We supply drive packages to a large builder of packaging machines, whose contract with us is reopened every year.
We need an AC servo motor of 1.5 kW at 3000 rpm for its horizontal feed axes, run from the 380 V drives already in its cabinets.

1. Volume: 30,000 a year. Bearings and shaft seals must be standard sizes that the builder's service people can find anywhere.
2. Torque: 4.77 N m continuous and 14.3 N m peak, with short runs up to 4500 rpm.
3. Shaft load: 686 N across the shaft at the middle of the key, with 196 N along it either way, for 20,000 hours at 3000 rpm.
4. Mounting: flange 130 mm square, four 9 mm holes on a 145 mm circle, pilot 110 h7. Shaft 22 h6, standing out 55 mm, with an M6 thread in its end. Key 8 x 7 x 36 mm, its middle 34 mm from the flange face.
5. Room: no wider than the flange, at most 190 mm behind the flange face, and at most 115 mm from shaft axis to connector tops. Mass at most 9.5 kg.
6. Rotor inertia: at least 15 kg cm2, so that the heavy belts stay controllable.
7. Position: absolute, 23 bits a turn, with turns counted while power is off. The drive talks RS-485 and gives 5 V; a 3.6 V cell sits in the cable.
8. Connectors: they must take our existing cable plugs, MIL-DTL-5015 shell size 20, nine contacts for power and seventeen for the encoder.
9. Surroundings: air up to 40 °C, storage at -20 °C, washdown to IP67 with plugs mated, and gear oil splashing the flange side.
10. The axis need not be held when power is off.
11. We are motor builders. Our winding machines lay wire from inside the bore of a complete stator, and our presses blank steel no thinner than 0.5 mm.

**Design reasoning**

## Design decisions

**1. What the shaft asks of its bearings**

1500 W at 314 rad/s is 4.77 N m; the peak is three times that. The bearing centres lie 17 and 117 mm behind the flange face, and the belt pulls 34 mm in front of it.
- Front: 686 x 151/100 = 1036 N. A 6206 (19.5 kN) gives (19,500/1036)³ million turns, or 37,000 h at 3000 rpm.
- Rear: 686 x 51/100 = 350 N across, and 196 N thrust plus 155 N preload along. The equivalent load is 0.56 x 350 + 1.71 x 351 = 796 N. A 6204 (12.8 kN) gives 23,000 h.

The C45 shaft is 22 mm at its output shoulder. Bending there is 686 x 28 / 1045 mm³ = 18 MPa; even trebled for the square corner, it is far under the 200 MPa or so that C45 bears in fatigue.

**2. A rotor heavy enough, in a motor short enough**

The rotor is 82 mm across and the stack 60 mm long. Rated torque needs a gap shear of 4.77/(2 x 317 cm³) = 7.5 kPa, which is modest without a fan. Inertia comes to about 19 kg cm2. A 70 mm rotor of equal volume would be 82 mm long, would fall to about 14 kg cm2, and would make the motor 194 mm long. It fails twice.

Twelve teeth, each with its own coil, face ten poles. The coil heads stand about 11.4 mm past the stack. In a distributed winding each coil would span a pole pitch, about 30 mm at mid-slot, and cross its neighbours outside the stack: longer heads, a longer motor and more copper that makes no torque.

The presses set the sheet at 0.5 mm, so each core has 120 sheets. At 250 Hz this costs iron loss: eddy loss goes with thickness squared, so it is twice that of 0.35 mm sheet.

**3. Magnets that stay put at 4500 rpm**

Magnets on the surface would hang on their glue. A 0.5 mm sleeve would secure them, but would nearly double the 0.6 mm gap. I bury plain blocks, 19 x 3.5 mm, under the pole arcs, two rows of ten. Stainless end plates close the slots. They are 0.07 mm tight on the shaft, against 0.03 mm for the core, because stainless grows off the warm shaft.

**4. 380 V in a small slot**

Each tooth has 76 turns of 0.75 mm wire; two coils in series and two such pairs in parallel make a phase. An estimated 1.17 N m/A gives 4.1 A rated, and 1.17 x 314/√3 = 212 V between lines at 3000 rpm. At 4500 rpm it is 318 V, still under the supply, but without the winding's own drop under load. Copper loss is 3 x 4.1² x 0.5 = 25 W cold.

Copper keeps 3 mm or more from earth over every surface. Each slot has an unbroken film liner with 3 mm cuffs, and a T wedge that shuts the mouth and parts the two coils. A moulded ring caps all teeth at each end. A ring-shaped board joins the 24 wire ends in star, in place of hand splices.

**5. Holding the stator without pins**

The housing is a 6063 extrusion between two die-cast shields. A cast pot 105 mm deep with 1.5° of draft would leave 2.8 mm a side to turn away at one end, and open pores under a shrink fit.

The core is 0.2 mm larger than its 120 mm seat, and the housing is shrunk over it at 180 °C. At 110 °C, 0.2 - 90 x 0.00137 = 0.077 mm is left, estimated to hold over 300 N m. In the cold the wall tightens to an estimated 110 MPa. 6063-T6 yields at about 170, but the earth screw's hole lies over the core, and two of the pedestal's screw holes lie half over its end. Each can treble the stress at its edge: they must move off the core unless a finer sum clears them. Round the core it is thinnest, 4.1 mm, under the two top grooves.

Four M5 x 130 screws run through the lugs into the front shield, so the housing needs no threads in its ends. Warm aluminium adds up to 12e-6 x 90 x 206,000 = 220 MPa to them, hence class 12.9.

**6. Fix the shaft beside the encoder**

With the front bearing fixed, the different growth of shaft and housing would reach the code disc: 12e-6 x 100 x 90 = 0.11 mm, out of a 0.6 mm gap. So the rear outer ring is clamped between a shoulder and a steel retainer, and takes thrust both ways. The front ring slides under a wave washer. The price is that the output end moves slightly with heat.

**7. Twenty-three bits**

Simple magnetic sensing falls well short of 23 bits. A glass disc carries tracks of 1024, 1023 and 992 periods; 1024 periods resolved to 13 bits each make 23 bits. A Hall chip on the encoder board, not drawn, counts turns over a magnet in the hub, and alone draws on the cell. Resolution is not accuracy: a disc centred to 0.003 mm at 18.5 mm radius still errs by about 33 arc seconds.

**8. Keeping water out and getting leads in**

O-rings sit on three spigots, squeezed by about a fifth. The body and cover screws lie outside them, so they need no seals. A 28 x 47 x 7 lip seal faces the gear oil.

The power receptacle stands on a pedestal. Set straight on the housing, its 27 mm tail would need a hole reaching about 7 mm over the stator seat, and a solder cup, 6.5 mm below the flange, would touch the core's end. The pedestal's bare lands set the gasket squeeze and carry the earth path.

Three 1.5 mm² leads run through a rubber spout to a latched plug on the connection board. The earth lead has its own lug on the housing. Seven harness wires loop behind the encoder board, with slack to lift the cover.

## Making

- Die-cast A380, then machined and painted: both shields, encoder cover, pedestal. Walls are cored even and drafted.
- Extruded, sawn and bored: housing.
- Turned and ground between centres: shaft, with a hardened seal track.
- Progressive dies: both laminations, in varnish-coated strip that bonds into stacks.
- Compound dies: retainer and rotor end plates.
- Moulded: PBT end rings, PPS encoder holder, nitrile pedestal gasket.
- Die-cut from nitrile sheet: receptacle gaskets. Etched in FR4: connection board and encoder board.
- Film and profile: PET liners cut and folded hot; PET wedges extruded.
- Headed from brass wire: terminal pins. Turned from bar: encoder hub.
- Bought: bearings, seals, magnets, receptacles, optics, connectors, screws.

## Assembly and service

1. Stack the stator core; fit rings, liners and pins; wind, wedge, solder the board, impregnate.
2. Shrink the housing over it. Fit pedestal and earth lug, solder the leads, screw down the power receptacle and push the phase plug home.
3. Clamp the rear bearing in its shield and fit the shield.
4. Build the rotor, balance and magnetise it. Lead it in from the front between centres and press it into the rear bearing.
5. Close the front shield, tighten the body screws crosswise, press in the seal.
6. Fit encoder holder, hub and disc; centre the disc by its tracks while the shaft turns, then cure the glue.
7. Fit the board, align the read head with its signal live, and tighten the holder.
8. Plug in the harness, close the cover, test.

The encoder is reached by four cover screws. The connection board's rim lies across the lead outlet and lets the leads past but not the phase plug, so reaching the plug means opening the rear end.

## Check against the brief

1. Volume and standard parts: met; dies and moulds suit 30,000 a year, and 6206, 6204 and the seal are standard sizes.
2. Torque and speed: the torque left at 4500 rpm has to be worked out with the winding's inductance; torque and heating to be tested.
3. Bearing life: met in front by calculation, 37,000 h. The rear's 23,000 h drops to 20,000 h with 23 N more preload, so the wave washer's tolerance has to be reckoned in. Grease life when warm is to be tested.
4. Mounting sizes: met, except that the 22 mm diameter is 49 mm long, not 55; the last 6 mm before the flange face are thicker, with a 26 mm shoulder for the hub to stop on. Whether the builder's hubs allow this is still to be asked.
5. Room: met, 130 mm wide, 172 mm long, 103 mm to the power connector's top. Mass is estimated at 8.5 kg, to be weighed.
6. Inertia: about 19 kg cm2 by calculation, to be tested.
7. Position: 23 bits by design; signal quality and turn counting to be tested. The chips that resolve the tracks and talk RS-485 aren't in the model yet; choosing them takes the drive's protocol.
8. Connectors: shell size 20 with nine and seventeen contacts, as asked; insert layouts 20-18 and 20-29 have yet to be compared with the existing plugs.
9. IP67, gear oil, 40 °C air and storage at -20 °C: to be tested, above all the shaft lip and the wall under the grooves. The screw holes over the core must first be moved, or cleared by calculation.
10. No holding: met; there is no brake, and the shaft is free without power.
11. Sheet limit: met, 0.5 mm. Winding from the bore: to be tested, since the needle has only 2.3 mm between neighbouring coils for the last turns; its width must be checked first.

Open weak spots: PET insulation keeps the winding cooler than its class 180 wire would allow, there is no winding temperature sensor, and the thicker sheet runs warmer. Before release the winding's temperature must be calculated, and the buyer must say whether the drive's overload protection is enough.

design.py (build123d, millimetres) builds the pieces and their assembly, and ends with product, the parts list, where each made piece names the folder of its shop programs. Its other words: bodies: what moves as one, the first standing still; joins: how the copies of a body hold; joints: a tree, each at 0 in the pose drawn; flexible: thin and springy; cables: drawn only; order: each copy with the way it comes from, and how far; show: about six seconds of the product at work; stands: false if it is held, hung or bolted down; mounted: what a wall, door or bench holds; in_place: wound, tied or threaded where it sits; carries: the load of its use; yearly: how many are made in a year; spec: the ratings, loads, sizes and flows of such a product; drives: what moves each axis; tools: tool points with their payload. Part 1 of 2:

FILE: design.py
"""1.5 kW, 3000 rpm, 380 V AC servo motor on a 130 mm flange, with a multi-turn absolute encoder and no brake.

Pieces are drawn in the motor's frame: z along the shaft from the flange face to the rear, y toward the receptacles.
"""
from math import cos, radians, sin, sqrt, tan

from build123d import *


# Body
FRAME, LENGTH = 130, 172
LUG_IN, LUG_OUT, LUG_R = 30, 43, 1.5
GROOVE_W, GROOVE_DEPTH = 4.5, 7
FLANGE_T, FLANGE_R, SHIELD_T, COVER_H = 14, 22, 10, 42.5
Z_COVER = LENGTH - COVER_H
Z_REAR = Z_COVER - SHIELD_T
HOUSING_L = Z_REAR - FLANGE_T
TIE_X, TIE_Y, TIE_L, TIE_HOLE, TIE_BOSS_D, VOID_D = 36, 57.5, 130, 5.5, 10, 6
SPRING_WASHER = (5.1, 8.8, 1.6)
TIES = [(-TIE_X, TIE_Y), (TIE_Y, TIE_X), (TIE_X, -TIE_Y), (-TIE_Y, -TIE_X)]
BLANK_LUGS = [(-x, y) for x, y in TIES]
DRAFT, CORE_DRAFT = 1.5, 3

# Machine face: 130 mm servo flange with a 110 h7 pilot, 22 h6 shaft and DIN 6885 key
MOUNT_PCD, MOUNT_D, PILOT_D, PILOT_H = 145, 9, 109.98, 4
SHAFT_D, SHAFT_OUT, END_TAP, END_TAP_DEPTH = 22, 55, 6, 20
SHOULDER_D, Z_SHOULDER = 26, -PILOT_H - 2  # a hub stops on this square face, clear of pilot and seal
KEY_W, KEY_H, KEY_L, KEYWAY_DEPTH, KEY_FIT, Z_KEY = 8, 7, 36, 4, 0.02, -34

# Spigots and their O-rings
STATOR_SEAT, FRONT_SEAT, COVER_SEAT = 120, 118, 70
SPIGOT_H, SPIGOT_WALL, SPIGOT_PLAY, LEAD_IN = 6, 3.5, 0.05, 0.5
CORD, GLAND_W, GLAND_DEPTH, GLAND_AT = 2, 2.7, 1.6, 3
WEB_T, RIB_T, RIBS, FRONT_RIB_H, REAR_RIB_H = 4.5, 3, 8, 8.5, 7
RECESS_ID, RECESS_OD, RECESS_DEPTH = 54, 103, 2.5
POCKET_RIM, POCKET_DEPTH, LUG_RIM, LUG_POCKET_H, TOP_POCKET_FROM = 3, 9.5, 2.2, 5, 14

# Bearings 6206 and 6204 (bore, outside, width, inner ring's wall, ball), wave washer and shaft seal
# 686 N at the key's middle put 1030 N on the 6206 (C 19.5 kN): L10 is 37000 h at 3000 rpm
FRONT_BEARING, REAR_BEARING = (30, 62, 16, 5.2, 9.53), (20, 47, 14, 4.3, 7.94)
Z_FRONT_BEARING, Z_REAR_BEARING = 9, 110
FRONT_BOSS_D, REAR_BOSS_D, SEAT_PLAY, JOURNAL_FIT = 70, 58, 0.02, 0.012
WAVE_OD, WAVE_ID, WAVE_T, WAVE_H, WAVES = 61, 52, 0.6, 2.5, 4
SEAL, Z_SEAL, SEAL_SHOULDER_D = (28, 47, 7), -3.5, 40
REAR_RELIEF_D, REAR_RELIEF_H, LIP_D = 40, 1, 25
# The rear outer ring stands proud of its boss even at its least width (ISO 492), so that the retainer clamps it on its shoulder
RETAINER_OD, RETAINER_ID, RETAINER_T, RETAINER_PCD, RING_PROUD, LOBE_D = 66, 41, 2.5, 55, 0.2, 7

# Cores: bonded stacks, 12 slots and 10 poles, air gap 0.6
SHEET, SHEETS, Z_STACK = 0.5, 120, 33.5
STACK = SHEET * SHEETS
# The housing is shrunk on at 180 C, with 0.25 of play. It grows off the core by 0.00137 a kelvin: at 110 C 0.08 of the fit is left, which holds over 300 N m;
# at -20 C its wall bears 110 MPa
SLOTS, STATOR_BORE, SHRINK_FIT = 12, 83.2, 0.2
TOOTH_W, TIP_AT, TIP_SLOPE, YOKE_AT, SLOT_MOUTH, SLOT_R = 10.5, 43.2, 18, 53.5, 3, 0.5
PEG_AT, PEG_SLOT_W, PEG_PLAY = 56.3, 2.5, 0.4
POLES, ROTOR_D, POLE_ARC_R, CORE_BORE, CORE_FIT = 10, 82, 24, 30, 0.03
MAGNET_L, MAGNET_W, MAGNET_T, MAGNET_ROWS, MAGNET_AT, MAGNET_PLAY = 29.7, 19, 3.5, 2, 35.25, 0.05
BARRIER = [(34.4, 9.55), (35.2, 10.5), (37.1, 11.2), (37.6, 10.4)]
VENT_D, VENT_PCD = 7, 50
TAB_W, TAB_DEPTH = 5, 1.8
PLATE_D, PLATE_T, PLATE_FIT = 78, 2, 0.07  # stainless grows off the warm shaft, so the end plates are tighter than the core
PLATE_BORE = CORE_BORE + CORE_FIT - PLATE_FIT

# Shaft steps
COLLAR_D, NECK_D, SEAT_OVERRUN = 38, 26, 1
STUB_D, Z_STUB_END, STUB_TAP, STUB_TAP_DEPTH, CENTRE_RIM = 10, 132, 4, 10, 0.7
HUB_KEY_W, HUB_KEY_L, HUB_KEYWAY_DEPTH, Z_HUB_KEY = 3, 6, 1.8, 127.5  # DIN 6885

# Winding: 76 turns of 0.75 mm wire a tooth, two coils in series and two such pairs in parallel, in star
# 1.17 N m/A: 4.1 A give the rated 4.77 N m and 13 A the peak; 212 V between lines at 3000 rpm, 318 V at 4500; 0.5 ohm a phase, cold
# Every way from copper to earth is 3 mm or longer: over the liner's cuffs, along its lap with the wedge, and from pins and board to the housing
FILM_T, FILM_GAP, FILM_R, LINER_CUFF = 0.25, 0.03, 0.3, 3
WEDGE_W, WEDGE_T, WEDGE_R, WEDGE_CUFF, STEM_T, STEM_TO = 9.4, 0.55, 0.2, 5, 0.8, 54.9
BRIDGE_H, BRIDGE_R, CHEEK_T, CHEEK_H, STANDOFF_H, CHEEK_DRAFT = 4, 1, 1.3, 12, 13.5, 0.7
INNER_CHEEK_W, RIM_D, PEG_L, PEG_TIP, PEG_FIT = 18, 116, 3, 2.3, 0.08
COIL_INSET, PHASE_GAP, WIRE_D = 0.45, 2.4, 0.75
PIN_AT, PIN_SPAN, PIN_D, PIN_L, PIN_CHAMFER, PIN_DEPTH, PIN_FIT, PIN_BOSS_AT, PIN_BOSS_D = 55.1, 12, 1.2, 8.5, 0.2, 4, 0.01, 55.3, 3.6
PIN_COLLAR_D, PIN_COLLAR_T = 2.2, 0.5
BOARD_T, STAR_OD, STAR_ID, PIN_HOLE, LEG_HOLE = 1.6, 117, 72, 1.7, 1.4
Z_STAR = Z_STACK + STACK + STANDOFF_H
# Phase connector on the connection board: Mini-Fit, three ways in a row (width, length, height); it lies along the rim, its mouth toward the lead outlet
PHASE_SOCKET, PHASE_PLUG_L, PHASE_PLUG_IN, PHASE_PITCH, PHASE_LEG_AT, LATCH_H = (13.8, 12.8, 5.8), 19.6, 9.6, 4.2, -14, 8.6
PHASE_R, PHASE_ANGLE = 44, 45

# Encoder cover
BASE_D, BASE_H, SHOULDER_H, CAP_D, COVER_WALL = 93, 11.5, 18, 72.6, 3
TOWER_W, TOWER_Y, TOWER_FOOT, TOWER_BLEND, CAP_EDGE, TOWER_EDGE, SHOULDER_BLEND = 40.6, 50.2, 1.5, 4, 1.2, 0.8, 1.5
COVER_PCD, COVER_POCKET_W, COVER_SEAT_H, COVER_SCREW_L = 84, 7.2, 9, 16
STRIP_H, STRIP_END, STRIP_DEPTH, STRIP_SLANT = 10, 7.2, 0.4, 22
LINE_W, LINE_PITCH, LINE_START, LINE_DEPTH = 2.6, 3.6, 9.8, 0.7
RING_POCKET_PCD, RING_POCKET_W = 83, 4
RING_POCKETS = [((0, 180, 270), 35, 9), ((58, 122), 3, 9), ((90,), 21, 4)]  # middle angles, half angle, depth

# Receptacles: MIL-DTL-5015 class E (sealed), shell 20, thread 1 1/4-18 UNEF
RECEPTACLE_W, RECEPTACLE_R, RECEPTACLE_T, RECEPTACLE_H, SCREW_SQUARE = 38, 4, 4, 23, 29.4
THREAD_D, THREAD_PITCH, THREAD_TURNS, THREAD_FROM, BARREL_D, BARREL_BORE = 31.75, 25.4 / 18, 10, 6.8, 30.1, 28.2
TAIL_D, TAIL_L, INSERT_D, INSERT_TOP, CUP_END, CONTACT_TOP = 27, 3, 24, 6, -6.5, 15
POWER_RING, SIGNAL_RINGS = 6.5, ((9.2, 11), (4.6, 5))
Z_POWER, Z_SIGNAL, POWER_Y = 100, 151.5, 80
GASKET_T, GASKET_SET, GASKET_W, GASKET_BORE, GASKET_HOLE = 1, 0.8, 38.6, 28, 4.8
PEDESTAL_W, PEDESTAL_R, PEDESTAL_DRAFT = 39.5, 4.5, 2
FOOT_GASKET_T, FOOT_GASKET_SET, GASKET_WEB, GASKET_LAND, SPOUT_L = 1.5, 1.2, 1, 3, 6.3
FOOT_LAND_D, TOP_LAND_D, SPOT_FACE_D, SPOT_DEPTH = 6, 4.6, 6.4, 0.3
PEDESTAL_Y = FRAME / 2 + FOOT_GASKET_SET
PEDESTAL_H = POWER_Y - GASKET_SET - PEDESTAL_Y
SIGNAL_Y = TOWER_Y + GASKET_SET
WELL_W, WELL_DEPTH, POST_R, FLOOR_T, FOOT_SCREW_X, FOOT_SCREW_Y = 33.5, 23, 4, 3, 13, 6.5
WINDOW_W, WINDOW_L, WINDOW_R, WINDOW_AT = 16.5, 28, 2, 0.75
LEAD_D, Z_LEADS, OUTLET_W, OUTLET_L, OUTLET_R = 2.2, 106.75, 12.5, 17, 3  # the three phase leads pass side by side
EARTH_X, Z_EARTH, LUG_T, LUG_BEND_AT, LUG_TILT, LUG_L, LUG_BARREL_R = 3.75, 90, 0.8, 4.2, 35, 7.5, 1.8
EARTH_WASHER, BONDING_WASHER = (4.3, 8, 0.8), (3.2, 6, 0.6)  # bore, outside, height as pressed

# Optical encoder, heights from the rear shield's face
# Three nonius tracks of 1024, 1023 and 992 periods (0.11 mm), each resolved to 13 bits, give 23 bits; the lamp's beam spreads by 1 degree, 0.02 over the gap
REGISTER_D, HOLDER_PLAY, HOLDER_T, HOLDER_BORE, HOLDER_PCD = 60, 0.5, 3, 28, 53
CLOCK_PEG_D, CLOCK_PEG_L, CLOCK_HOLE, DOWEL_D, DOWEL_HOLE, ACCESS_W = 2.5, 2, 3, 1.5, 1.6, 6.4
SHROUD_DRAFT, ROOT_R, HEAD_SEAT_D, GATE_FLAT = 0.7, 1, 5.9, 1
SHROUD_ID, SHROUD_T, POST_PCD, POST_D, POST_HOLE, POST_DEPTH, POST_CORE = 43.4, 1.6, 51, 5.5, 1.8, 6, 2.8
TRACK_R, LAMP_TOWER_D, LAMP_AT, LAMP_TOP, CHANNEL_W, CHANNEL_END = 18.5, 8, 5.5, 13.5, 4, 27
LAMP_D, LAMP_H, LAMP_FLANGE_D, LAMP_FLANGE_T, LAMP_PITCH, LAMP_LEG_L = 4.7, 6.2, 5.4, 0.5, 2.5, 4  # TO-46
DISC_D, DISC_BORE, DISC_PLAY, DISC_T, DISC_AT, DISC_GAP, SENSOR_W, SENSOR_T = 42, 12, 0.2, 1, 14.6, 0.6, 5, 0.9
BOARD_AT = DISC_AT + DISC_T + DISC_GAP + SENSOR_T
COUNTER_MAGNET_D, COUNTER_MAGNET_T, COUNTER_MAGNET_PLAY = 9, 2.5, 0.05
HUB_NOSE_D, HUB_COLLAR_D, HUB_COLLAR_T, HUB_D, HUB_STOP_GAP, HUB_SCREW_AT, HUB_COUNTERBORE = 24, 27, 2, 18, 0.3, 6.5, 8
ENCODER_BOARD_D, SOCKET_Y, LAMP_SOCKET_Y, BOARD_HOLE = 60, 17, -23, 2.4
GH_PITCH, GH_DEPTH, GH_H, HARNESS_WAYS, LAMP_WAYS = 1.25, 4.1, 4.3, 7, 2  # JST GH

M3_CLEAR, M4_CLEAR = 3.4, 4.5
TAP_DRILL = {3: 2.5, 4: 3.3, 5: 4.2, 6: 5}
PITCH = {3: 0.5, 4: 0.7, 5: 0.8, 6: 1}
COVER_TAP_DEPTH, HOLDER_TAP_DEPTH, RECEPTACLE_TAP_DEPTH, RETAINER_TAP_DEPTH = 8, 6, 6.5, 6.5
BOTTOM = (Align.CENTER, Align.CENTER, Align.MIN)
TOP = (Align.CENTER, Align.CENTER, Align.MAX)


def polar(r, angle):
    return r * cos(radians(angle)), r * sin(radians(angle))


def ring_of(d, count, start=0):
    return [polar(d / 2, start + 360 / count * k) for k in range(count)]


def slope(angle):
    return tan(radians(angle))


MOUNTS = ring_of(MOUNT_PCD, 4, 45)
COVER_SCREWS = ring_of(COVER_PCD, 4, 45)
HOLDER_ANGLE = 60
HOLDER_SCREWS = ring_of(HOLDER_PCD, 3, HOLDER_ANGLE)
BOARD_SCREWS = ring_of(POST_PCD, 3)
BOARD_DOWELS = ring_of(SHROUD_ID + SHROUD_T, 2, 150)
CLOCK_PEG = (0, HOLDER_PCD / 2)
RETAINER_SCREWS = ring_of(RETAINER_PCD, 3, 90)
FEET = [(sx * FOOT_SCREW_X, sy * FOOT_SCREW_Y) for sx, sy in ((1, 1), (-1, 1), (-1, -1), (1, -1))]
CORNERS = ring_of(SCREW_SQUARE * sqrt(2), 4, 45)
TOOTH_ANGLES = [360 / SLOTS * (k + 0.5) for k in range(SLOTS)]
POLE_ANGLES = [90 + 360 / POLES * k for k in range(POLES)]
PINS = [tuple(Vector(PIN_AT, side * PIN_SPAN / 2).rotate(Axis.Z, a))[:2] for a in TOOTH_ANGLES for side in (-1, 1)]
PHASE_PADS = [tuple(Vector(PHASE_R + k * PHASE_PITCH, PHASE_LEG_AT).rotate(Axis.Z, PHASE_ANGLE))[:2] for k in (1, 0, -1)]  # U, V, W
POWER_PINS = [(0, 0), *ring_of(2 * POWER_RING, 8)]
SIGNAL_PINS = [(0, 0), *(p for r, n in SIGNAL_RINGS for p in ring_of(2 * r, n, 90))]


def turned(points):
    """A half section (radius, z) to revolve about Z."""
    with BuildSketch(Plane.XZ, mode=Mode.PRIVATE) as half:
        with BuildLine():
            Polyline(*points, close=True)
        make_face()
    return half.sketch


def drafted(section, height, angle):
    """A section on the XY plane, drawn up to a height with its walls leaning in."""
    bodies = []
    for face in section.faces():
        with BuildPart(mode=Mode.PRIVATE) as body:
            extrude(face, amount=height, dir=(0, 0, 1))
            draft([f for f in body.faces() if abs(f.normal_at().Z) < 0.01], Plane.XY, angle)
        bodies += body.solids()
    return Part() + bodies


def sharp(section):
    """The corners of a section: the vertices at which its outline breaks."""
    ends = [(edge @ t, edge % t) for edge in section.edges() for t in (0, 1)]
    tangents = lambda vertex: [way for at, way in ends if (at - Vector(vertex)).length < 0.001]
    return [v for v in section.vertices() if tangents(v)[0].cross(tangents(v)[-1]).length > 0.01]


def tapped(d, depth):
    """The room of a blind tapped hole that goes down from the origin: thread, three more pitches of core hole, drill point."""
    core, floor = TAP_DRILL[d] / 2, depth + 3 * PITCH[d]
    return Solid.revolve(turned([(0, 0), (d / 2, 0), (d / 2, -depth), (core, -depth), (core, -floor), (0, -floor - core * slope(20))]).face(), 360, Axis.Z)


def spigot_outline(seat, z, way):
    """The outside of a spigot with its O-ring gland, from its root at z to its chamfered tip."""
    r, root = (seat - SPIGOT_PLAY) / 2, seat / 2 - GLAND_DEPTH
    near, far = GLAND_AT - GLAND_W / 2, GLAND_AT + GLAND_W / 2
    return [(x, z + way * h) for x, h in [(r, 0), (r, near), (root, near), (root, far), (r, far), (r, SPIGOT_H - LEAD_IN), (r - LEAD_IN, SPIGOT_H)]]


def body_section():
    """A round with two lugs at each corner, and a flat top between two grooves."""
    half, lug_w = FRAME / 2, LUG_OUT - LUG_IN
    with BuildSketch(mode=Mode.PRIVATE) as section:
        Circle(half)
        split(bisect_by=Plane.XZ.offset(-LUG_OUT - lug_w), keep=Keep.TOP)
        with GridLocations(0, LUG_IN + LUG_OUT, 1, 2):
            Rectangle(FRAME, lug_w)
        with GridLocations(LUG_IN + LUG_OUT, 0, 2, 1):
            Rectangle(lug_w, FRAME)
        Rectangle(2 * LUG_OUT, half, align=(Align.CENTER, Align.MIN))
        fillet(section.vertices(), LUG_R)
        with Locations(*[(side * (LUG_IN - GROOVE_W / 2), half) for side in (-1, 1)]):
            SlotOverall(2 * GROOVE_DEPTH, GROOVE_W, rotation=90, mode=Mode.SUBTRACT)
        fillet([v for v in section.vertices() if v.Y > half - 0.01 and abs(v.X) < LUG_IN + 0.01], LUG_R)
    return section.sketch


def well_section():
    """The room under a receptacle, between the four posts of its screws."""
    with BuildSketch(mode=Mode.PRIVATE) as well:
        Rectangle(WELL_W, WELL_W)
        with Locations(*CORNERS):
            Circle(POST_R, mode=Mode.SUBTRACT)
        fillet(well.vertices(), 1.2)
    return well.sketch


def bore_outline(mouth, way, *steps, lead=(LEAD_IN, LEAD_IN)):
    """(radius, z) of a stepped bore, from its chamfered mouth inward; steps are (diameter, z of its floor)."""
    points = [(steps[0][0] / 2 + lead[0], mouth)]
    z = mouth + way * lead[1]
    for d, floor in steps:
        points += [(d / 2, z), (d / 2, floor)]
        z = floor
    return points


def room(outline):
    """The half section between an outline and the axis."""
    return turned([(0, outline[0][1]), *outline, (0, outline[-1][1])])


RING_LEAD = (1.2 * slope(20), 1.2)
FRONT_BOSS_TOP = Z_FRONT_BEARING + FRONT_BEARING[2]
PILOT = [(PILOT_D / 2 - LEAD_IN, -PILOT_H), (PILOT_D / 2, LEAD_IN - PILOT_H), (PILOT_D / 2, 0)]
SEAL_BORE = bore_outline(-PILOT_H, 1, (SEAL[1], Z_SEAL + SEAL[2]))
FRONT_BORE = bore_outline(FRONT_BOSS_TOP, -1, (FRONT_BEARING[1] + SEAT_PLAY, Z_FRONT_BEARING - WAVE_H), (SEAL_SHOULDER_D, Z_SEAL + SEAL[2]))


def pilot_recess():
    """Half section of the cast groove in the pilot's face."""
    with BuildSketch(Plane.XZ, mode=Mode.PRIVATE) as recess:
        with Locations(((RECESS_ID + RECESS_OD) / 4, RECESS_DEPTH - PILOT_H)):
            Trapezoid((RECESS_OD - RECESS_ID) / 2, 2 * RECESS_DEPTH, 75, align=(Align.CENTER, Align.MAX))
        fillet(recess.vertices().group_by(Axis.Y)[-1], 1.5)
    return recess.sketch


def make_front_shield():
    """Origin on the flange face."""
    floor, tip, inside = RECESS_DEPTH + WEB_T - PILOT_H, FLANGE_T + SPIGOT_H, FRONT_SEAT / 2 - SPIGOT_WALL
    with BuildPart() as shield:
        with BuildSketch(Plane.XY.offset(FLANGE_T).reverse()):
            RectangleRounded(FRAME, FRAME, FLANGE_R)
        extrude(amount=FLANGE_T, taper=DRAFT)
        # pockets in the mounting face keep the walls even
        with BuildSketch(mode=Mode.PRIVATE) as pockets:
            RectangleRounded(FRAME - 2 * POCKET_RIM, FRAME - 2 * POCKET_RIM, FLANGE_R - POCKET_RIM)
            Circle(PILOT_D / 2 + 2, mode=Mode.SUBTRACT)
            with PolarLocations(MOUNT_PCD / 2 + MOUNT_D / 2, 4, 45):
                SlotCenterToCenter(MOUNT_D, MOUNT_D + 2 * POCKET_RIM, mode=Mode.SUBTRACT)
            with PolarLocations(0, 4), Locations((TIE_Y + TIE_BOSS_D / 2, TIE_X)):
                SlotCenterToCenter(TIE_BOSS_D, TIE_BOSS_D, mode=Mode.SUBTRACT)
            with PolarLocations(FRAME / 2, 4):
                Rectangle(FRAME / 4, RIB_T, mode=Mode.SUBTRACT)
            fillet(sharp(pockets), 0.9)
        add(drafted(pockets.sketch, POCKET_DEPTH, 2), mode=Mode.SUBTRACT)
        # recessed pilot, and spigot
        revolve(room(PILOT), Axis.Z)
        revolve(pilot_recess(), Axis.Z, mode=Mode.SUBTRACT)
        revolve(room(spigot_outline(FRONT_SEAT, FLANGE_T, 1)), Axis.Z)
        # hollow, bearing boss and ribs
        with BuildSketch(Plane.XY.offset(tip).reverse()):
            Circle(inside)
        extrude(amount=tip - floor, taper=DRAFT, mode=Mode.SUBTRACT)
        with Locations((0, 0, floor)):
            Cone(FRONT_BOSS_D / 2 + (FRONT_BOSS_TOP - floor) * slope(DRAFT), FRONT_BOSS_D / 2, FRONT_BOSS_TOP - floor, align=BOTTOM)
        fillet([e for e in shield.edges().filter_by(GeomType.CIRCLE) if abs(e.center().Z - floor) < 0.01], 1.5)
        with BuildSketch(Plane.XY.offset(floor)):
            with PolarLocations((inside + FRONT_BOSS_D / 2) / 2, RIBS):
                Rectangle(inside - FRONT_BOSS_D / 2 + 2, RIB_T + 1)
        extrude(amount=FRONT_RIB_H, taper=DRAFT)
        # seal bore, shoulder and the sliding seat of the front bearing
        revolve(room(SEAL_BORE), Axis.Z, mode=Mode.SUBTRACT)
        revolve(room(FRONT_BORE), Axis.Z, mode=Mode.SUBTRACT)
        # mounting holes, and the M5 holes of the body screws
        for places, d in ((MOUNTS, MOUNT_D), (TIES, 5)):
            for face in (Rot(180, 0, 0), Pos(0, 0, FLANGE_T)):
                with Locations(*[Pos(x, y) * face for x, y in places]):
                    CounterSinkHole(d / 2, d / 2 + LEAD_IN, FLANGE_T, counter_sink_angle=90)
    return shield.part


HOUSING_BORE = bore_outline(HOUSING_L, -1, (STATOR_SEAT, Z_STACK - FLANGE_T), (FRONT_SEAT, 0), lead=RING_LEAD)
HOUSING_MOUTH = bore_outline(0, 1, (FRONT_SEAT, SPIGOT_H), lead=RING_LEAD)


def make_housing():
    """Origin on its front end."""
    with BuildPart() as housing:
        with BuildSketch():
            add(body_section())
            with Locations(*TIES, *BLANK_LUGS):
                Circle(VOID_D / 2, mode=Mode.SUBTRACT)
        extrude(amount=HOUSING_L)
        # the stator stops on the step; the O-rings enter over 20 degree lead-ins
        revolve(room(HOUSING_BORE), Axis.Z, mode=Mode.SUBTRACT)
        revolve(room(HOUSING_MOUTH), Axis.Z, mode=Mode.SUBTRACT)
        # lead outlet, and the M3 and M4 holes of pedestal and earth screw
        with BuildSketch(Plane.XZ.offset(-FRAME / 2)):
            with Locations((0, Z_LEADS - FLANGE_T)):
                RectangleRounded(OUTLET_L, OUTLET_W, OUTLET_R)
            with Locations((0, Z_POWER - FLANGE_T)), Locations(*FEET):
                Circle(3 / 2)
            with Locations((EARTH_X, Z_EARTH - FLANGE_T)):
                Circle(4 / 2)
        extrude(amount=FRAME / 8, mode=Mode.SUBTRACT)
    return housing.part


REAR_BOSS_TIP = Z_REAR_BEARING + RING_PROUD - Z_REAR
REAR_SHOULDER = Z_REAR_BEARING + REAR_BEARING[2] - Z_REAR
REAR_BORE = bore_outline(REAR_BOSS_TIP, 1, (REAR_BEARING[1] + SEAT_PLAY, REAR_SHOULDER), (REAR_RELIEF_D, REAR_SHOULDER + REAR_RELIEF_H), (LIP_D, SHIELD_T))
REGISTER = bore_outline(SHIELD_T + SPIGOT_H, -1, (REGISTER_D, SHIELD_T))


def lug_pockets():
    """The rear shield's lugs and the ends of its flat top are cored from the joint face; the body screws clamp through solid metal."""
    top = FRAME / 2 - LUG_RIM
    with BuildSketch(mode=Mode.PRIVATE) as pockets:
        with PolarLocations(0, 4), GridLocations(LUG_IN + LUG_OUT, 0, 2, 1), Locations((0, top)):
            Rectangle(LUG_OUT - LUG_IN - 2 * LUG_RIM, top - LUG_OUT, align=(Align.CENTER, Align.MAX))
        top_end = LUG_IN - GROOVE_W - LUG_RIM
        with GridLocations(TOP_POCKET_FROM + top_end, 0, 2, 1), Locations((0, top)):
            Rectangle(top_end - TOP_POCKET_FROM, top - LUG_OUT, align=(Align.CENTER, Align.MAX))
        Circle(STATOR_SEAT / 2 + 0.8, mode=Mode.SUBTRACT)
        with PolarLocations(0, 4), Locations((TIE_Y - TIE_BOSS_D / 2 + 1, TIE_X)):
            Rectangle(LUG_IN, LUG_OUT - LUG_IN, align=(Align.MIN, Align.CENTER), mode=Mode.SUBTRACT)
        fillet(pockets.vertices(), 1.2)
    return pockets.sketch


def make_rear_shield():
    """Origin on the face that meets the housing."""
    floor, inside = SHIELD_T - WEB_T, STATOR_SEAT / 2 - SPIGOT_WALL
    boss_h = floor - REAR_BOSS_TIP
    with BuildPart() as shield:
        add(drafted(body_section(), SHIELD_T, DRAFT))
        fillet(shield.faces().sort_by(Axis.Z)[-1].edges(), 0.8)
        revolve(room(spigot_outline(STATOR_SEAT, 0, -1)), Axis.Z)
        # hollow, bearing boss, ribs, screw bosses and cored lugs
        with BuildSketch(Plane.XY.offset(-SPIGOT_H)):
            Circle(inside)
        extrude(amount=SPIGOT_H + floor, taper=DRAFT, mode=Mode.SUBTRACT)
        with Locations((0, 0, floor)):
            Cone(REAR_BOSS_D / 2, REAR_BOSS_D / 2 + boss_h * slope(CORE_DRAFT), boss_h, align=TOP)
        fillet([e for e in shield.edges().filter_by(GeomType.CIRCLE) if abs(e.center().Z - floor) < 0.01], 1.5)
        with BuildSketch(Plane.XY.offset(floor).reverse()):
            with PolarLocations((inside + REAR_BOSS_D / 2) / 2, RIBS):
                Rectangle(inside - REAR_BOSS_D / 2 + 2, RIB_T + 0.5)
            with Locations(*COVER_SCREWS):
                Circle(4)
        extrude(amount=REAR_RIB_H, taper=CORE_DRAFT)
        with Locations(*[(x, y, floor) for x, y in RETAINER_SCREWS]):
            Cone(LOBE_D / 2, LOBE_D / 2 + boss_h * slope(CORE_DRAFT), boss_h, align=TOP)
        add(drafted(lug_pockets(), LUG_POCKET_H, CORE_DRAFT), mode=Mode.SUBTRACT)
        # the cover's spigot, with the encoder's register inside it
        revolve(turned(spigot_outline(COVER_SEAT, SHIELD_T, 1) + REGISTER), Axis.Z)
        # bearing seat; the lip behind it keeps grease off the code disc
        revolve(room(REAR_BORE), Axis.Z, mode=Mode.SUBTRACT)
        with Locations(*TIES):
            Hole(TIE_HOLE / 2)
        for places, depth in ((COVER_SCREWS, COVER_TAP_DEPTH), (HOLDER_SCREWS, HOLDER_TAP_DEPTH)):
            hole = tapped(3, depth)
            with Locations(*[(x, y, SHIELD_T) for x, y in places]):
                add(hole, mode=Mode.SUBTRACT)
        with Locations((*CLOCK_PEG, SHIELD_T)):
            Hole(CLOCK_HOLE / 2, CLOCK_PEG_L + 0.5)
        hole = tapped(3, RETAINER_TAP_DEPTH)
        with Locations(*[Pos(x, y, REAR_BOSS_TIP) * Rot(180, 0, 0) for x, y in RETAINER_SCREWS]):
            add(hole, mode=Mode.SUBTRACT)
    return shield.part


def make_bearing_retainer():
    with BuildPart() as retainer:
        with BuildSketch():
            Circle(RETAINER_OD / 2)
            Circle(RETAINER_ID / 2, mode=Mode.SUBTRACT)
            with Locations(*RETAINER_SCREWS):
                Circle(M3_CLEAR / 2, mode=Mode.SUBTRACT)
        extrude(amount=RETAINER_T)
    return retainer.part


COVER_ROOM_D = COVER_SEAT - 1
COVER_BORE = bore_outline(0, 1, (COVER_SEAT, SPIGOT_H + 0.5), lead=RING_LEAD) + [(COVER_SEAT / 2 - 1, SPIGOT_H + 1.5)]
TOWER_TOP = Plane((0, TOWER_Y, Z_SIGNAL - Z_COVER), x_dir=(1, 0, 0), z_dir=(0, 1, 0))


def make_encoder_cover():
    """Origin on the face that meets the rear shield."""
    rise = COVER_H - TOWER_FOOT
    grown, base_top = rise * slope(DRAFT), BASE_D / 2 - BASE_H * slope(DRAFT)
    with BuildPart() as cover:
        # cap and tower are one drafted keyhole
        with BuildSketch(mode=Mode.PRIVATE) as keyhole:
            Circle(CAP_D / 2 + grown)
            Rectangle(TOWER_W + 2 * grown, TOWER_Y + 5, align=(Align.CENTER, Align.MIN))
            fillet([v for v in keyhole.vertices() if 1 < v.Y < TOWER_Y], TOWER_BLEND)
        add(Pos(0, 0, TOWER_FOOT) * drafted(keyhole.sketch, rise, DRAFT))
        fillet(cover.faces().sort_by(Axis.Z)[-1].edges(), CAP_EDGE)
        split(bisect_by=TOWER_TOP, keep=Keep.BOTTOM)
        chamfer(cover.faces().sort_by(Axis.Y)[-1].edges().sort_by(Axis.Z)[1:], TOWER_EDGE)
        with BuildSketch(Plane.XZ) as base:
            Polygon((0, 0), (BASE_D / 2, 0), (base_top, BASE_H), (CAP_D / 2, SHOULDER_H), (0, SHOULDER_H), align=None)
            fillet([v for v in base.vertices() if abs(v.Y - BASE_H) < 0.01], 2)
        revolve(axis=Axis.Z)
        fillet([e for e in cover.edges() if all(BASE_H + 1 < (e @ t).Z < SHOULDER_H + 0.01 and (e @ t).Y < CAP_D / 2 for t in (0, 0.5, 1)) and abs((e % 0.5).Z) < 0.3], SHOULDER_BLEND)
        # screw pockets, open to the rim
        with BuildSketch(Plane.XY.offset(COVER_H).reverse()):
            with PolarLocations(COVER_PCD / 2 + COVER_POCKET_W, 4, 45):
                SlotCenterToCenter(2 * COVER_POCKET_W, COVER_POCKET_W + 2 * (COVER_H - COVER_SEAT_H) * slope(1))
        extrude(amount=COVER_H - COVER_SEAT_H, taper=1, mode=Mode.SUBTRACT)
        with Locations(*COVER_SCREWS):
            Hole(M3_CLEAR / 2)
        # recess of the name strip, and three grooves
        lean, far = slope(STRIP_SLANT), BASE_D / 2
        with BuildSketch(Plane.XY.offset(COVER_H)):
            h = STRIP_H / 2
            Polygon((-far, -h), (STRIP_END - h * lean, -h), (STRIP_END + h * lean, h), (-far, h), align=None)
        extrude(amount=-STRIP_DEPTH, mode=Mode.SUBTRACT)
        with BuildSketch(Plane.XY.offset(COVER_H)):
            for k in (-1, 0, 1):
                low, high = k * LINE_PITCH - LINE_W / 2, k * LINE_PITCH + LINE_W / 2
                Polygon((LINE_START + low * lean, low), (far, low), (far, high), (LINE_START + high * lean, high), align=None)
        extrude(amount=-LINE_DEPTH, mode=Mode.SUBTRACT)
        # room, seat, cored base and the well of the receptacle
        with BuildSketch():
            Circle(COVER_ROOM_D / 2)
        extrude(amount=COVER_H - COVER_WALL, taper=DRAFT, mode=Mode.SUBTRACT)
        fillet([e for e in cover.edges().filter_by(GeomType.CIRCLE) if abs(e.center().Z - COVER_H + COVER_WALL) < 0.01], 1.5)
        revolve(room(COVER_BORE), Axis.Z, mode=Mode.SUBTRACT)
        for middles, half, depth in RING_POCKETS:
            with BuildSketch():
                for middle in middles:
                    SlotArc(Edge.make_circle(RING_POCKET_PCD / 2, start_angle=middle - half, end_angle=middle + half), RING_POCKET_W)
            extrude(amount=depth, taper=CORE_DRAFT, mode=Mode.SUBTRACT)
        with BuildSketch(TOWER_TOP.reverse()):
            add(well_section())
        extrude(amount=WELL_DEPTH, taper=DRAFT, mode=Mode.SUBTRACT)
        hole = tapped(3, RECEPTACLE_TAP_DEPTH)
        with Locations(TOWER_TOP), Locations(*CORNERS):
            add(hole, mode=Mode.SUBTRACT)
    return cover.part


def make_pedestal():
    """Origin in the middle of its foot, z up, y toward the flange. Bare lands reach through both gaskets: they set the squeeze, and carry the screws' load and the earth."""
    with BuildPart() as pedestal:
        with BuildSketch():
            RectangleRounded(PEDESTAL_W, PEDESTAL_W, PEDESTAL_R)
        extrude(amount=PEDESTAL_H, taper=PEDESTAL_DRAFT)
        with BuildSketch(Plane.XY.offset(PEDESTAL_H).reverse()):
            add(well_section())
        extrude(amount=PEDESTAL_H - FLOOR_T, taper=DRAFT, mode=Mode.SUBTRACT)
        fillet([e for e in pedestal.edges() if abs(e.center().Z - FLOOR_T) < 0.01], 0.5)
        with BuildSketch():
            with Locations((0, WINDOW_AT)):
                RectangleRounded(WINDOW_W, WINDOW_L, WINDOW_R)
        extrude(amount=FLOOR_T, taper=CORE_DRAFT, mode=Mode.SUBTRACT)
        # lands, and spot faces under the holding screws
        with Locations(*FEET):
            Cylinder(FOOT_LAND_D / 2, FOOT_GASKET_SET, align=TOP)
        with Locations(*[(x, y, PEDESTAL_H) for x, y in CORNERS]):
            Cylinder(TOP_LAND_D / 2, GASKET_SET, align=BOTTOM)
        with Locations(*[(x, y, PEDESTAL_H) for x, y in FEET]):
            CounterBoreHole(M3_CLEAR / 2, SPOT_FACE_D / 2, PEDESTAL_H - FLOOR_T + SPOT_DEPTH)
        hole = tapped(3, RECEPTACLE_TAP_DEPTH)
        with Locations(*[(x, y, PEDESTAL_H + GASKET_SET) for x, y in CORNERS]):
            add(hole, mode=Mode.SUBTRACT)
    return pedestal.part


def make_receptacle_gasket():
    with BuildPart() as gasket:
        with BuildSketch():
            RectangleRounded(GASKET_W, GASKET_W, RECEPTACLE_R)
            Circle(GASKET_BORE / 2, mode=Mode.SUBTRACT)
            with Locations(*CORNERS):
                Circle(GASKET_HOLE / 2, mode=Mode.SUBTRACT)
        extrude(amount=GASKET_T / 2, both=True)
    return gasket.part


def make_pedestal_gasket():
    """A sealing rim round a thinner web, whose spout lines the lead outlet; origin in its middle plane."""
    with BuildPart() as gasket:
        with BuildSketch():
            RectangleRounded(PEDESTAL_W, PEDESTAL_W, PEDESTAL_R)
            RectangleRounded(PEDESTAL_W - 2 * GASKET_LAND, PEDESTAL_W - 2 * GASKET_LAND, PEDESTAL_R - GASKET_LAND, mode=Mode.SUBTRACT)
        extrude(amount=FOOT_GASKET_T / 2, both=True)
        with BuildSketch():
            RectangleRounded(PEDESTAL_W, PEDESTAL_W, PEDESTAL_R)
            with Locations((0, Z_POWER - Z_EARTH)):
                RectangleRounded(WINDOW_W, 10, WINDOW_R, mode=Mode.SUBTRACT)
        extrude(amount=GASKET_WEB / 2, both=True)
        add(spout(0))
        add(spout(GASKET_WEB), mode=Mode.SUBTRACT)
        with Locations(*FEET):
            Hole(FOOT_LAND_D / 2 + 0.2)
    return gasket.part


def spout(inset):
    """The gasket's spout as a solid, or, set in by its wall, its bore."""
    with BuildPart(mode=Mode.PRIVATE) as body:
        with BuildSketch(Plane.XY.offset(GASKET_WEB / 2).reverse()):
            with Locations((0, Z_LEADS - Z_POWER)):
                RectangleRounded(OUTLET_L - 2 * inset, OUTLET_W - 2 * inset, OUTLET_R - inset)
        extrude(amount=SPOUT_L + GASKET_WEB / 2, taper=1)
    return body.part


Z_JOURNAL, Z_SEAT = Z_FRONT_BEARING - WAVE_H, Z_STACK - PLATE_T
Z_SEAT_END = Z_STACK + STACK + PLATE_T + SEAT_OVERRUN
Z_HUB = Z_REAR_BEARING + REAR_BEARING[2]
# (diameter, from z, to z): output end, seal track, front journal, collar, core seat, neck, rear journal, encoder stub
SHAFT_STEPS = [
    (SHAFT_D, -SHAFT_OUT, Z_SHOULDER),
    (SEAL[0], Z_SHOULDER, Z_JOURNAL),
    (FRONT_BEARING[0] + JOURNAL_FIT, Z_JOURNAL, FRONT_BOSS_TOP),
    (COLLAR_D, FRONT_BOSS_TOP, Z_SEAT),
    (CORE_BORE + CORE_FIT, Z_SEAT, Z_SEAT_END),
    (NECK_D, Z_SEAT_END, Z_REAR_BEARING),
    (REAR_BEARING[0] + JOURNAL_FIT, Z_REAR_BEARING, Z_HUB - 0.5),
    (STUB_D - 0.02, Z_HUB - 0.5, Z_STUB_END),
]
COLLAR, RAMPED, RAMP = 3, (1, 2), 25
TAB_SLOT = (Z_STACK - TAB_W / 2 - 0.2, Z_SEAT_END + TAB_W)


def shaft_outline():
    """(radius, z) from the output end to the encoder end. Each step has a chamfer on the side that parts come from; seal lip and front bearing ride up ramps."""
    points = []
    for k, (d, z0, z1) in enumerate(SHAFT_STEPS):
        r, c = d / 2, 1 if k == 0 else LEAD_IN
        if z0 == Z_SHOULDER:
            points += [(SHOULDER_D / 2, z0)]
        if k in RAMPED:
            points += [(r, z0 + (r - points[-1][0]) / slope(RAMP))]
        else:
            points += [(r - c, z0), (r, z0 + c)] if k <= COLLAR else [(r, z0)]
        points += [(r, z1 - c), (r - c, z1)] if k >= COLLAR else [(r, z1)]
    return points


def make_shaft():
    """Origin in the plane of the flange face."""
    with BuildPart() as shaft:
        revolve(room(shaft_outline()), Axis.Z)
        for floor, z, length, width in ((SHAFT_D / 2 - KEYWAY_DEPTH, Z_KEY, KEY_L, KEY_W), (STUB_D / 2 - HUB_KEYWAY_DEPTH, Z_HUB_KEY, HUB_KEY_L, HUB_KEY_W)):
            with BuildSketch(Plane.XZ.offset(-floor)):
                with Locations((0, z)):
                    SlotOverall(length, width - KEY_FIT, rotation=90)
            extrude(amount=-width, mode=Mode.SUBTRACT)
        # the slot that takes the rotor laminations' tabs
        with BuildSketch(Plane.XZ.offset(TAB_DEPTH - CORE_BORE / 2)):
            with Locations((0, sum(TAB_SLOT) / 2)):
                SlotOverall(TAB_SLOT[1] - TAB_SLOT[0], TAB_W, rotation=90)
        extrude(amount=-COLLAR_D / 2, mode=Mode.SUBTRACT)
        # DIN 332 centre holes with threads
        for d, depth, place in ((END_TAP, END_TAP_DEPTH, Pos(0, 0, -SHAFT_OUT) * Rot(180, 0, 0)), (STUB_TAP, STUB_TAP_DEPTH, Pos(0, 0, Z_STUB_END))):
            hole, mouth = tapped(d, depth), d / 2 + CENTRE_RIM
            with Locations(place):
                add(hole, mode=Mode.SUBTRACT)
                Cone(0, mouth, mouth / slope(30), align=TOP, mode=Mode.SUBTRACT)
    return shaft.part


def slot_side(inset, edge):
    """Tip, flank and yoke of the tooth at -y of a slot that lies along x, set in from the steel; tip and yoke end at edge from the slot's middle."""
    half, flank = 180 / SLOTS, TOOTH_W / 2 + inset
    tip = Vector(TIP_AT + inset * slope(45 - TIP_SLOPE / 2), flank).rotate(Axis.Z, -half)
    yoke = Vector(YOKE_AT - inset, flank).rotate(Axis.Z, -half)
    return [(tip.X + (edge + tip.Y) * slope(TIP_SLOPE - half), -edge), (tip.X, tip.Y), (yoke.X, yoke.Y), (yoke.X - (edge + yoke.Y) * slope(half), -edge)]


def slot_corners():
    """A whole slot, with its mouth toward the bore."""
    mouth = slot_side(0, SLOT_MOUTH / 2)[0]
    side = [(STATOR_BORE / 2 - 3, mouth[1]), mouth, *slot_side(0, 0)[1:]]
    return side + [(x, -y) for x, y in side[-2::-1]]


def slot_section():
    with BuildSketch(mode=Mode.PRIVATE) as slot:
        with BuildLine():
            FilletPolyline(*slot_corners(), radius=SLOT_R, close=True)
        make_face()
    return slot.sketch


def make_stator_lamination():
    with BuildPart() as lamination:
        with BuildSketch():
            Circle((STATOR_SEAT + SHRINK_FIT) / 2)
            Circle(STATOR_BORE / 2, mode=Mode.SUBTRACT)
            slot = slot_section()
            with PolarLocations(0, SLOTS):
                add(slot, mode=Mode.SUBTRACT)
            # radial slots grip the end rings' pegs by their flanks, and leave room for the rings' shrinkage
            with PolarLocations(PEG_AT, SLOTS, TOOTH_ANGLES[0]):
                SlotCenterToCenter(2 * PEG_PLAY, PEG_SLOT_W, mode=Mode.SUBTRACT)
        extrude(amount=SHEET)
    return lamination.part


def liner_line():
    """The middle of the liner's film, unbroken from one edge of the slot's mouth round the floor to the other."""
    inset = FILM_GAP + FILM_T / 2
    side = [slot_side(inset, SLOT_MOUTH / 2)[0], *slot_side(inset, 0)[1:]]
    with BuildLine(mode=Mode.PRIVATE) as line:
        FilletPolyline(*side, *[(x, -y) for x, y in side[-2::-1]], radius=FILM_R + FILM_T / 2)
    return line.wire()


def make_slot_liner():
    """Origin on the motor's axis, in the middle of the stack; the slot lies along x."""
    with BuildPart() as liner:
        with BuildSketch():
            trace(liner_line(), FILM_T)
        extrude(amount=STACK / 2 + LINER_CUFF, both=True)
    return liner.part


def wedge_section():
    """A T: its flaps lie on the liner's and shut the slot's mouth, and its stem parts the two coils."""
    back = 2 * FILM_GAP + FILM_T
    side = [slot_side(back, WEDGE_W / 2)[0], slot_side(back + WEDGE_T, WEDGE_W / 2)[0], slot_side(back + WEDGE_T, STEM_T / 2)[0], (STEM_TO, -STEM_T / 2)]
    with BuildSketch(mode=Mode.PRIVATE) as section:
        Polygon(slot_side(back, 0)[0], *side, *[(x, -y) for x, y in side[::-1]], align=None)
        fillet(section.vertices(), WEDGE_R)
    return section.sketch


def make_slot_wedge():
    """Pushed in after winding; origin as the liner's."""
    with BuildPart() as wedge:
        extrude(wedge_section(), amount=STACK / 2 + WEDGE_CUFF, both=True)
    return wedge.part


def tooth_cap():
    """What the end ring has on one tooth, which lies along x: bridge, inner cheek, peg, the board's stand-off and two pin bosses."""
    inner, outer, w = TIP_AT - CHEEK_T / 2, YOKE_AT + CHEEK_T / 2, TOOTH_W
    with BuildPart(mode=Mode.PRIVATE) as cap:
        with BuildSketch(Plane.YZ.offset(inner)) as bridge:
            Rectangle(w, BRIDGE_H, align=(Align.CENTER, Align.MIN))
            fillet(bridge.vertices().group_by(Axis.Y)[-1], BRIDGE_R)
        extrude(amount=outer - inner)
        # the inner cheek's wings follow the tooth's tips
        wing = TIP_AT - (INNER_CHEEK_W - w) / 2 * slope(TIP_SLOPE)
        face = [(wing, -INNER_CHEEK_W / 2), (TIP_AT, -w / 2), (TIP_AT, w / 2), (wing, INNER_CHEEK_W / 2)]
        with BuildSketch() as upright:
            Polygon(*face, *[(u - CHEEK_T, v) for u, v in face[::-1]], align=None)
            fillet(upright.vertices(), 0.4)
            with Locations(*[(PIN_BOSS_AT, side * PIN_SPAN / 2) for side in (-1, 1)]):
                Circle(PIN_BOSS_D / 2)
        extrude(amount=CHEEK_H, taper=CHEEK_DRAFT)
        with Locations((PEG_AT, 0)):
            Cone(PEG_TIP / 2, (PEG_SLOT_W + PEG_FIT) / 2, PEG_L, align=TOP)
        with Locations((outer, 0, CHEEK_H)):
            Box(0.9, 4, STANDOFF_H - CHEEK_H, align=BOTTOM)
    return cap.part


def make_tooth_insulator():
    """One ring caps all teeth at an end of the stack, and its pegs are tight across the stack's slots; origin on the motor's axis, on the stack's end face."""
    with BuildPart() as insulator:
        # rim and outer cheek follow the floors of the slots
        with BuildSketch():
            Circle(RIM_D / 2)
            RegularPolygon(YOKE_AT + CHEEK_T / 2, SLOTS, major_radius=False, mode=Mode.SUBTRACT)
        extrude(amount=CHEEK_T)
        with BuildSketch(mode=Mode.PRIVATE) as cheek:
            RegularPolygon(YOKE_AT + CHEEK_T, SLOTS, major_radius=False)
            RegularPolygon(YOKE_AT, SLOTS, major_radius=False, mode=Mode.SUBTRACT)
        add(drafted(cheek.sketch, CHEEK_H, CHEEK_DRAFT))
        cap = tooth_cap()
        with PolarLocations(0, SLOTS, TOOTH_ANGLES[0]):
            add(cap)
        with Locations(*[(x, y, CHEEK_H) for x, y in PINS]):
            Hole((PIN_D - PIN_FIT) / 2, PIN_DEPTH)
    return insulator.part


def make_coil():
    """Origin on the motor's axis, at the stack's front end; both wire ends are wrapped round their pins."""
    w, h = TOOTH_W + 2 * (FILM_GAP + FILM_T) + 0.1, STACK + 2 * BRIDGE_H
    ends, lead = (TIP_AT + COIL_INSET, YOKE_AT - COIL_INSET), STACK + CHEEK_H + WIRE_D / 2 + 0.1
    with BuildPart() as coil:
        for u in ends:
            build = u * slope(180 / SLOTS) - PHASE_GAP / 2 - w / 2
            with BuildSketch(Plane.YZ.offset(u)):
                with Locations((0, STACK / 2)):
                    RectangleRounded(w + 2 * build, h + 2 * build, BRIDGE_R + build)
        loft(ruled=True)
        with BuildSketch(Plane.YZ.offset(TIP_AT)):
            with Locations((0, STACK / 2)):
                RectangleRounded(w, h, BRIDGE_R)
        extrude(amount=YOKE_AT - TIP_AT, mode=Mode.SUBTRACT)
        for side in (-1, 1):
            v, out = side * PIN_SPAN / 2, ends[1] - 1.2
            with Locations((out, v, lead + WIRE_D / 2)):
                Cylinder(WIRE_D / 2, 3, align=TOP)
            with Locations(((out + PIN_AT) / 2, v, lead)):
                Box(PIN_AT - out, WIRE_D - 0.1, WIRE_D)
            with Locations((PIN_AT, v, lead)):
                Cylinder(PIN_D / 2 + WIRE_D, WIRE_D)
                Cylinder(PIN_D / 2 + 0.02, WIRE_D, mode=Mode.SUBTRACT)
    return coil.part


def pin_outline():
    """(radius, z) from the end in the insulator, which is knurled. The board rests on the collar, which holds the pin in its hole and the wire on the pin."""
    r, c, seat = PIN_D / 2, PIN_CHAMFER, PIN_DEPTH + STANDOFF_H - CHEEK_H
    return [(r - c, 0), (r, c), (r, seat - PIN_COLLAR_T), (PIN_COLLAR_D / 2, seat - PIN_COLLAR_T), (PIN_COLLAR_D / 2, seat), (r, seat), (r, PIN_L - c), (r - c, PIN_L)]


def make_terminal_pin():
    with BuildPart() as pin:
        revolve(room(pin_outline()), Axis.Z)
    return pin.part


def make_connection_board():
    with BuildPart() as board:
        with BuildSketch():
            Circle(STAR_OD / 2)
            Circle(STAR_ID / 2, mode=Mode.SUBTRACT)
            for places, d in ((PINS, PIN_HOLE), (PHASE_PADS, LEG_HOLE)):
                with Locations(*places):
                    Circle(d / 2, mode=Mode.SUBTRACT)
        extrude(amount=BOARD_T)
    return board.part


PHASE_MOUTH = PHASE_LEG_AT + 1.1 + PHASE_SOCKET[1]
PHASE_TAIL = PHASE_MOUTH - PHASE_PLUG_IN + PHASE_PLUG_L


def phase_silos():
    """The plug's three silos, seen from its nose; the bevels of the first key it."""
    with BuildSketch(Plane.XZ.offset(-PHASE_MOUTH), mode=Mode.PRIVATE) as silos:
        with Locations((0, PHASE_SOCKET[2] / 2)), GridLocations(PHASE_PITCH, 0, 3, 1):
            Rectangle(3.6, 3.6)
        chamfer(silos.faces().sort_by(Axis.X)[0].vertices().group_by(Axis.Y)[0], 0.9)
    return Plane.XZ.offset(-PHASE_MOUTH) * silos.sketch_local


def make_phase_socket():
    """Right-angle header; origin on the board, in the middle of the mated pair, mouth toward +y."""
    w, length, h = PHASE_SOCKET
    with BuildPart() as socket:
        with Locations((0, PHASE_MOUTH - length / 2)):
            Box(w, length, h, align=BOTTOM)
        extrude(phase_silos(), amount=PHASE_PLUG_IN, dir=(0, -1, 0), mode=Mode.SUBTRACT)
        with BuildSketch(Plane.YZ):
            Polygon((PHASE_MOUTH - 3.5, h), (PHASE_MOUTH - 0.5, h), (PHASE_MOUTH - 2.9, h + 1), (PHASE_MOUTH - 3.5, h + 1), align=None)
        extrude(amount=1.7, both=True)
        with GridLocations(PHASE_PITCH, 0, 3, 1):
            with Locations((0, PHASE_LEG_AT, h / 2 + 0.5)):
                Cylinder(LEG_HOLE / 2 - 0.1, h / 2 + 3.5, align=TOP)
            with Locations((0, PHASE_LEG_AT + 0.7, h / 2)):
                Box(1, 1.4, 1)
    return socket.part

def make_phase_plug():
    """Drawn from the socket's origin; its latch hooks over the socket's ramp."""
    w, _, h = PHASE_SOCKET
    hook, root = PHASE_MOUTH - 3.6, PHASE_MOUTH + 3
    with BuildPart() as plug:
        with Locations((0, (PHASE_MOUTH + PHASE_TAIL) / 2, h / 2)):
            Box(w, PHASE_TAIL - PHASE_MOUTH, h - 0.4)
        extrude(phase_silos(), amount=PHASE_PLUG_IN, dir=(0, -1, 0))
        with BuildSketch(Plane.YZ):
            Polygon((root, h - 0.2), (root + 1.5, h - 0.2), (root + 1.5, LATCH_H - 1.2), (PHASE_TAIL - 1, LATCH_H - 1), (PHASE_TAIL - 1, LATCH_H), (hook - 2, LATCH_H),
                    (hook - 2, LATCH_H - 1.2), (hook - 0.6, h + 0.3), (hook, h + 0.3), (hook, LATCH_H - 1.2), (root, LATCH_H - 1.2), align=None)
        extrude(amount=1.7, both=True)
    return plug.part


def magnet_slot_corners():
    """A magnet's slot with a flux barrier at each end; the pole lies along x."""
    low, high, half = MAGNET_AT - MAGNET_T / 2 - MAGNET_PLAY, MAGNET_AT + MAGNET_T / 2 + MAGNET_PLAY, MAGNET_W / 2 + MAGNET_PLAY
    side = [(low, half), *BARRIER, (high, half)]
    return side + [(u, -v) for u, v in side[::-1]]


def rotor_outline():
    """Ten eccentric pole arcs, which make the back voltage a sine."""
    offset, half = ROTOR_D / 2 - POLE_ARC_R, radians(180 / POLES)
    valley = offset * cos(half) + sqrt(POLE_ARC_R**2 - (offset * sin(half)) ** 2)
    return [(polar(valley, a - 180 / POLES), polar(ROTOR_D / 2, a), polar(valley, a + 180 / POLES)) for a in POLE_ANGLES]


def make_rotor_lamination():
    with BuildPart() as lamination:
        with BuildSketch():
            with BuildLine():
                for arc in rotor_outline():
                    ThreePointArc(*arc)
            make_face()
            Circle(CORE_BORE / 2, mode=Mode.SUBTRACT)
            with Locations((0, CORE_BORE / 2 - TAB_DEPTH + 0.3)):
                Rectangle(TAB_W - 0.1, TAB_W, align=(Align.CENTER, Align.MIN))
            with PolarLocations(0, POLES, POLE_ANGLES[0]):
                Polygon(*magnet_slot_corners(), align=None, mode=Mode.SUBTRACT)
            with PolarLocations(VENT_PCD / 2, POLES, POLE_ANGLES[0]):
                Circle(VENT_D / 2, mode=Mode.SUBTRACT)
        extrude(amount=SHEET)
    return lamination.part


def make_magnet():
    with BuildPart() as magnet:
        Box(MAGNET_T, MAGNET_W, MAGNET_L, align=BOTTOM)
    return magnet.part


def make_rotor_end_plate():
    with BuildPart() as plate:
        with BuildSketch():
            Circle(PLATE_D / 2)
            Circle(PLATE_BORE / 2, mode=Mode.SUBTRACT)
        extrude(amount=PLATE_T)
    return plate.part


HUB_FACE = Z_COVER - Z_HUB  # the rear shield's face, seen from the hub's nose
HUB_BORE = bore_outline(0, 1, (STUB_D, Z_STUB_END - Z_HUB + 0.5))
HUB_L = HUB_FACE + DISC_AT + DISC_T
HUB_SLOT, HUB_SLOT_W, HUB_SLOT_DEPTH = (2.8, 7.9), HUB_KEY_W + 0.05, HUB_KEY_L + 1


def hub_outline():
    """(radius, z) from the nose to the disc's pilot. The collar clears the shield by more than the bearing's end play, and meets it before the disc can touch the lamp's tower."""
    collar, seat, pilot = HUB_FACE + HUB_STOP_GAP, HUB_FACE + DISC_AT, (DISC_BORE - DISC_PLAY) / 2
    return [(HUB_NOSE_D / 2 - 0.3, 0), (HUB_NOSE_D / 2, 0.3), (HUB_NOSE_D / 2, collar), (HUB_COLLAR_D / 2, collar), (HUB_COLLAR_D / 2, collar + HUB_COLLAR_T),
            (HUB_D / 2, collar + HUB_COLLAR_T), (HUB_D / 2, seat), (pilot, seat), (pilot, HUB_L - 0.3), (pilot - 0.3, HUB_L)]


def make_encoder_hub():
    """Origin on its nose, which clamps the rear bearing's inner ring."""
    with BuildPart() as hub:
        revolve(room(hub_outline()), Axis.Z)
        revolve(room(HUB_BORE), Axis.Z, mode=Mode.SUBTRACT)
        # the keyway is milled from the nose, and is round at its back
        with BuildSketch():
            with Locations((0, sum(HUB_SLOT) / 2)):
                SlotOverall(HUB_SLOT[1] - HUB_SLOT[0], HUB_SLOT_W, rotation=90)
        extrude(amount=HUB_SLOT_DEPTH, mode=Mode.SUBTRACT)
        with Locations((0, 0, HUB_L)):
            CounterBoreHole(M4_CLEAR / 2, HUB_COUNTERBORE / 2, HUB_L - HUB_FACE - HUB_SCREW_AT)
            Hole((COUNTER_MAGNET_D + COUNTER_MAGNET_PLAY) / 2, COUNTER_MAGNET_T)
    return hub.part


GATE_AT = (REGISTER_D - HOLDER_PLAY) / 2 - GATE_FLAT


def lamp_channel():
    """The way of the lamp's leads, under the shroud and its root fillet."""
    with BuildPart(mode=Mode.PRIVATE) as channel:
        with BuildSketch():
            with Locations((0, -(TRACK_R + CHANNEL_END) / 2)):
                SlotCenterToCenter(CHANNEL_END - TRACK_R - 1, CHANNEL_W, rotation=90)
        extrude(amount=HOLDER_T + ROOT_R, taper=CORE_DRAFT)
    return channel.part


def make_encoder_holder():
    """Origin on the face that sits on the rear shield. With the board on its dowels, it is shifted within its play to the best signal, and screwed tight through the board's notches."""
    inside, rise = SHROUD_ID / 2, BOARD_AT - HOLDER_T
    lean = rise * slope(SHROUD_DRAFT)
    with BuildPart() as holder:
        with BuildSketch():
            Circle((REGISTER_D - HOLDER_PLAY) / 2)
        extrude(amount=HOLDER_T)
        # dust shroud round the disc, with the posts for the board and the lamp's tower blended into it
        with BuildSketch(mode=Mode.PRIVATE) as shroud:
            Circle(inside + SHROUD_T + lean)
            Circle(inside - lean, mode=Mode.SUBTRACT)
            with Locations(*BOARD_SCREWS):
                Circle(POST_D / 2 + lean)
            with Locations((0, -TRACK_R)):
                Circle(LAMP_TOWER_D / 2 + lean)
            fillet(sharp(shroud), ROOT_R + 0.2)
        add(Pos(0, 0, HOLDER_T) * drafted(shroud.sketch, rise, SHROUD_DRAFT))
        fillet([e for e in holder.edges() if abs(e.center().Z - HOLDER_T) < 0.01 and e.radius < inside + 2 * SHROUD_T], ROOT_R)
        # the tower ends under the disc
        with Locations((0, 0, LAMP_TOP)):
            Cone(inside - (BOARD_AT - LAMP_TOP) * slope(SHROUD_DRAFT), inside, BOARD_AT - LAMP_TOP, align=BOTTOM, mode=Mode.SUBTRACT)
        # the gate lies on a flat, so that its vestige keeps clear of the register
        split(bisect_by=Plane.XZ.offset(-GATE_AT), keep=Keep.TOP)
        chamfer(holder.edges().group_by(Axis.Z)[0], LEAD_IN)
        Hole(HOLDER_BORE / 2)
        with Locations(CLOCK_PEG):
            Cone(CLOCK_PEG_D / 2 - 0.15, CLOCK_PEG_D / 2, CLOCK_PEG_L, align=TOP)
        with Locations(*[(x, y, BOARD_AT) for x, y in BOARD_DOWELS]):
            Cone(DOWEL_D / 2, DOWEL_D / 2 - 0.15, BOARD_T + 0.4, align=BOTTOM)
        with Locations(*[(x, y, BOARD_AT) for x, y in BOARD_SCREWS]):
            Hole(POST_HOLE / 2, POST_DEPTH)
        with Locations(*BOARD_SCREWS):
            Cone(POST_CORE / 2 + lean, POST_CORE / 2, BOARD_AT - POST_DEPTH, align=BOTTOM, mode=Mode.SUBTRACT)
        with Locations((0, -TRACK_R)):
            Cone(LAMP_FLANGE_D / 2 + 0.25, LAMP_FLANGE_D / 2 + 0.1, LAMP_AT + LAMP_FLANGE_T, align=BOTTOM, mode=Mode.SUBTRACT)
            Cone(LAMP_D / 2 + 0.14, LAMP_D / 2, LAMP_TOP, align=BOTTOM, mode=Mode.SUBTRACT)
        add(lamp_channel(), mode=Mode.SUBTRACT)
        # the screws' heads lie on flat seats in the root fillet
        with Locations(*[(x, y, HOLDER_T + ROOT_R) for x, y in HOLDER_SCREWS]):
            CounterBoreHole(M3_CLEAR / 2, HEAD_SEAT_D / 2, ROOT_R)
    return holder.part


def encoder_board_outline():
    """A round with three notches, through which the holder's screws and their driver pass."""
    with BuildSketch(mode=Mode.PRIVATE) as outline:
        Circle(ENCODER_BOARD_D / 2)
        with PolarLocations((HOLDER_PCD + ACCESS_W) / 2, len(HOLDER_SCREWS), HOLDER_ANGLE):
            SlotCenterToCenter(ACCESS_W, ACCESS_W, mode=Mode.SUBTRACT)
    return outline.sketch


def make_encoder_board():
    with BuildPart() as board:
        with BuildSketch():
            add(encoder_board_outline())
            for places, d in ((BOARD_SCREWS, BOARD_HOLE), (BOARD_DOWELS, DOWEL_HOLE)):
                with Locations(*places):
                    Circle(d / 2, mode=Mode.SUBTRACT)
        extrude(amount=BOARD_T)
    return board.part


def make_code_disc():
    with BuildPart() as disc:
        Cylinder(DISC_D / 2, DISC_T, align=BOTTOM)
        Hole(DISC_BORE / 2)
    return disc.part


def make_block(x, y, z):
    with BuildPart() as block:
        Box(x, y, z, align=BOTTOM)
    return block.part
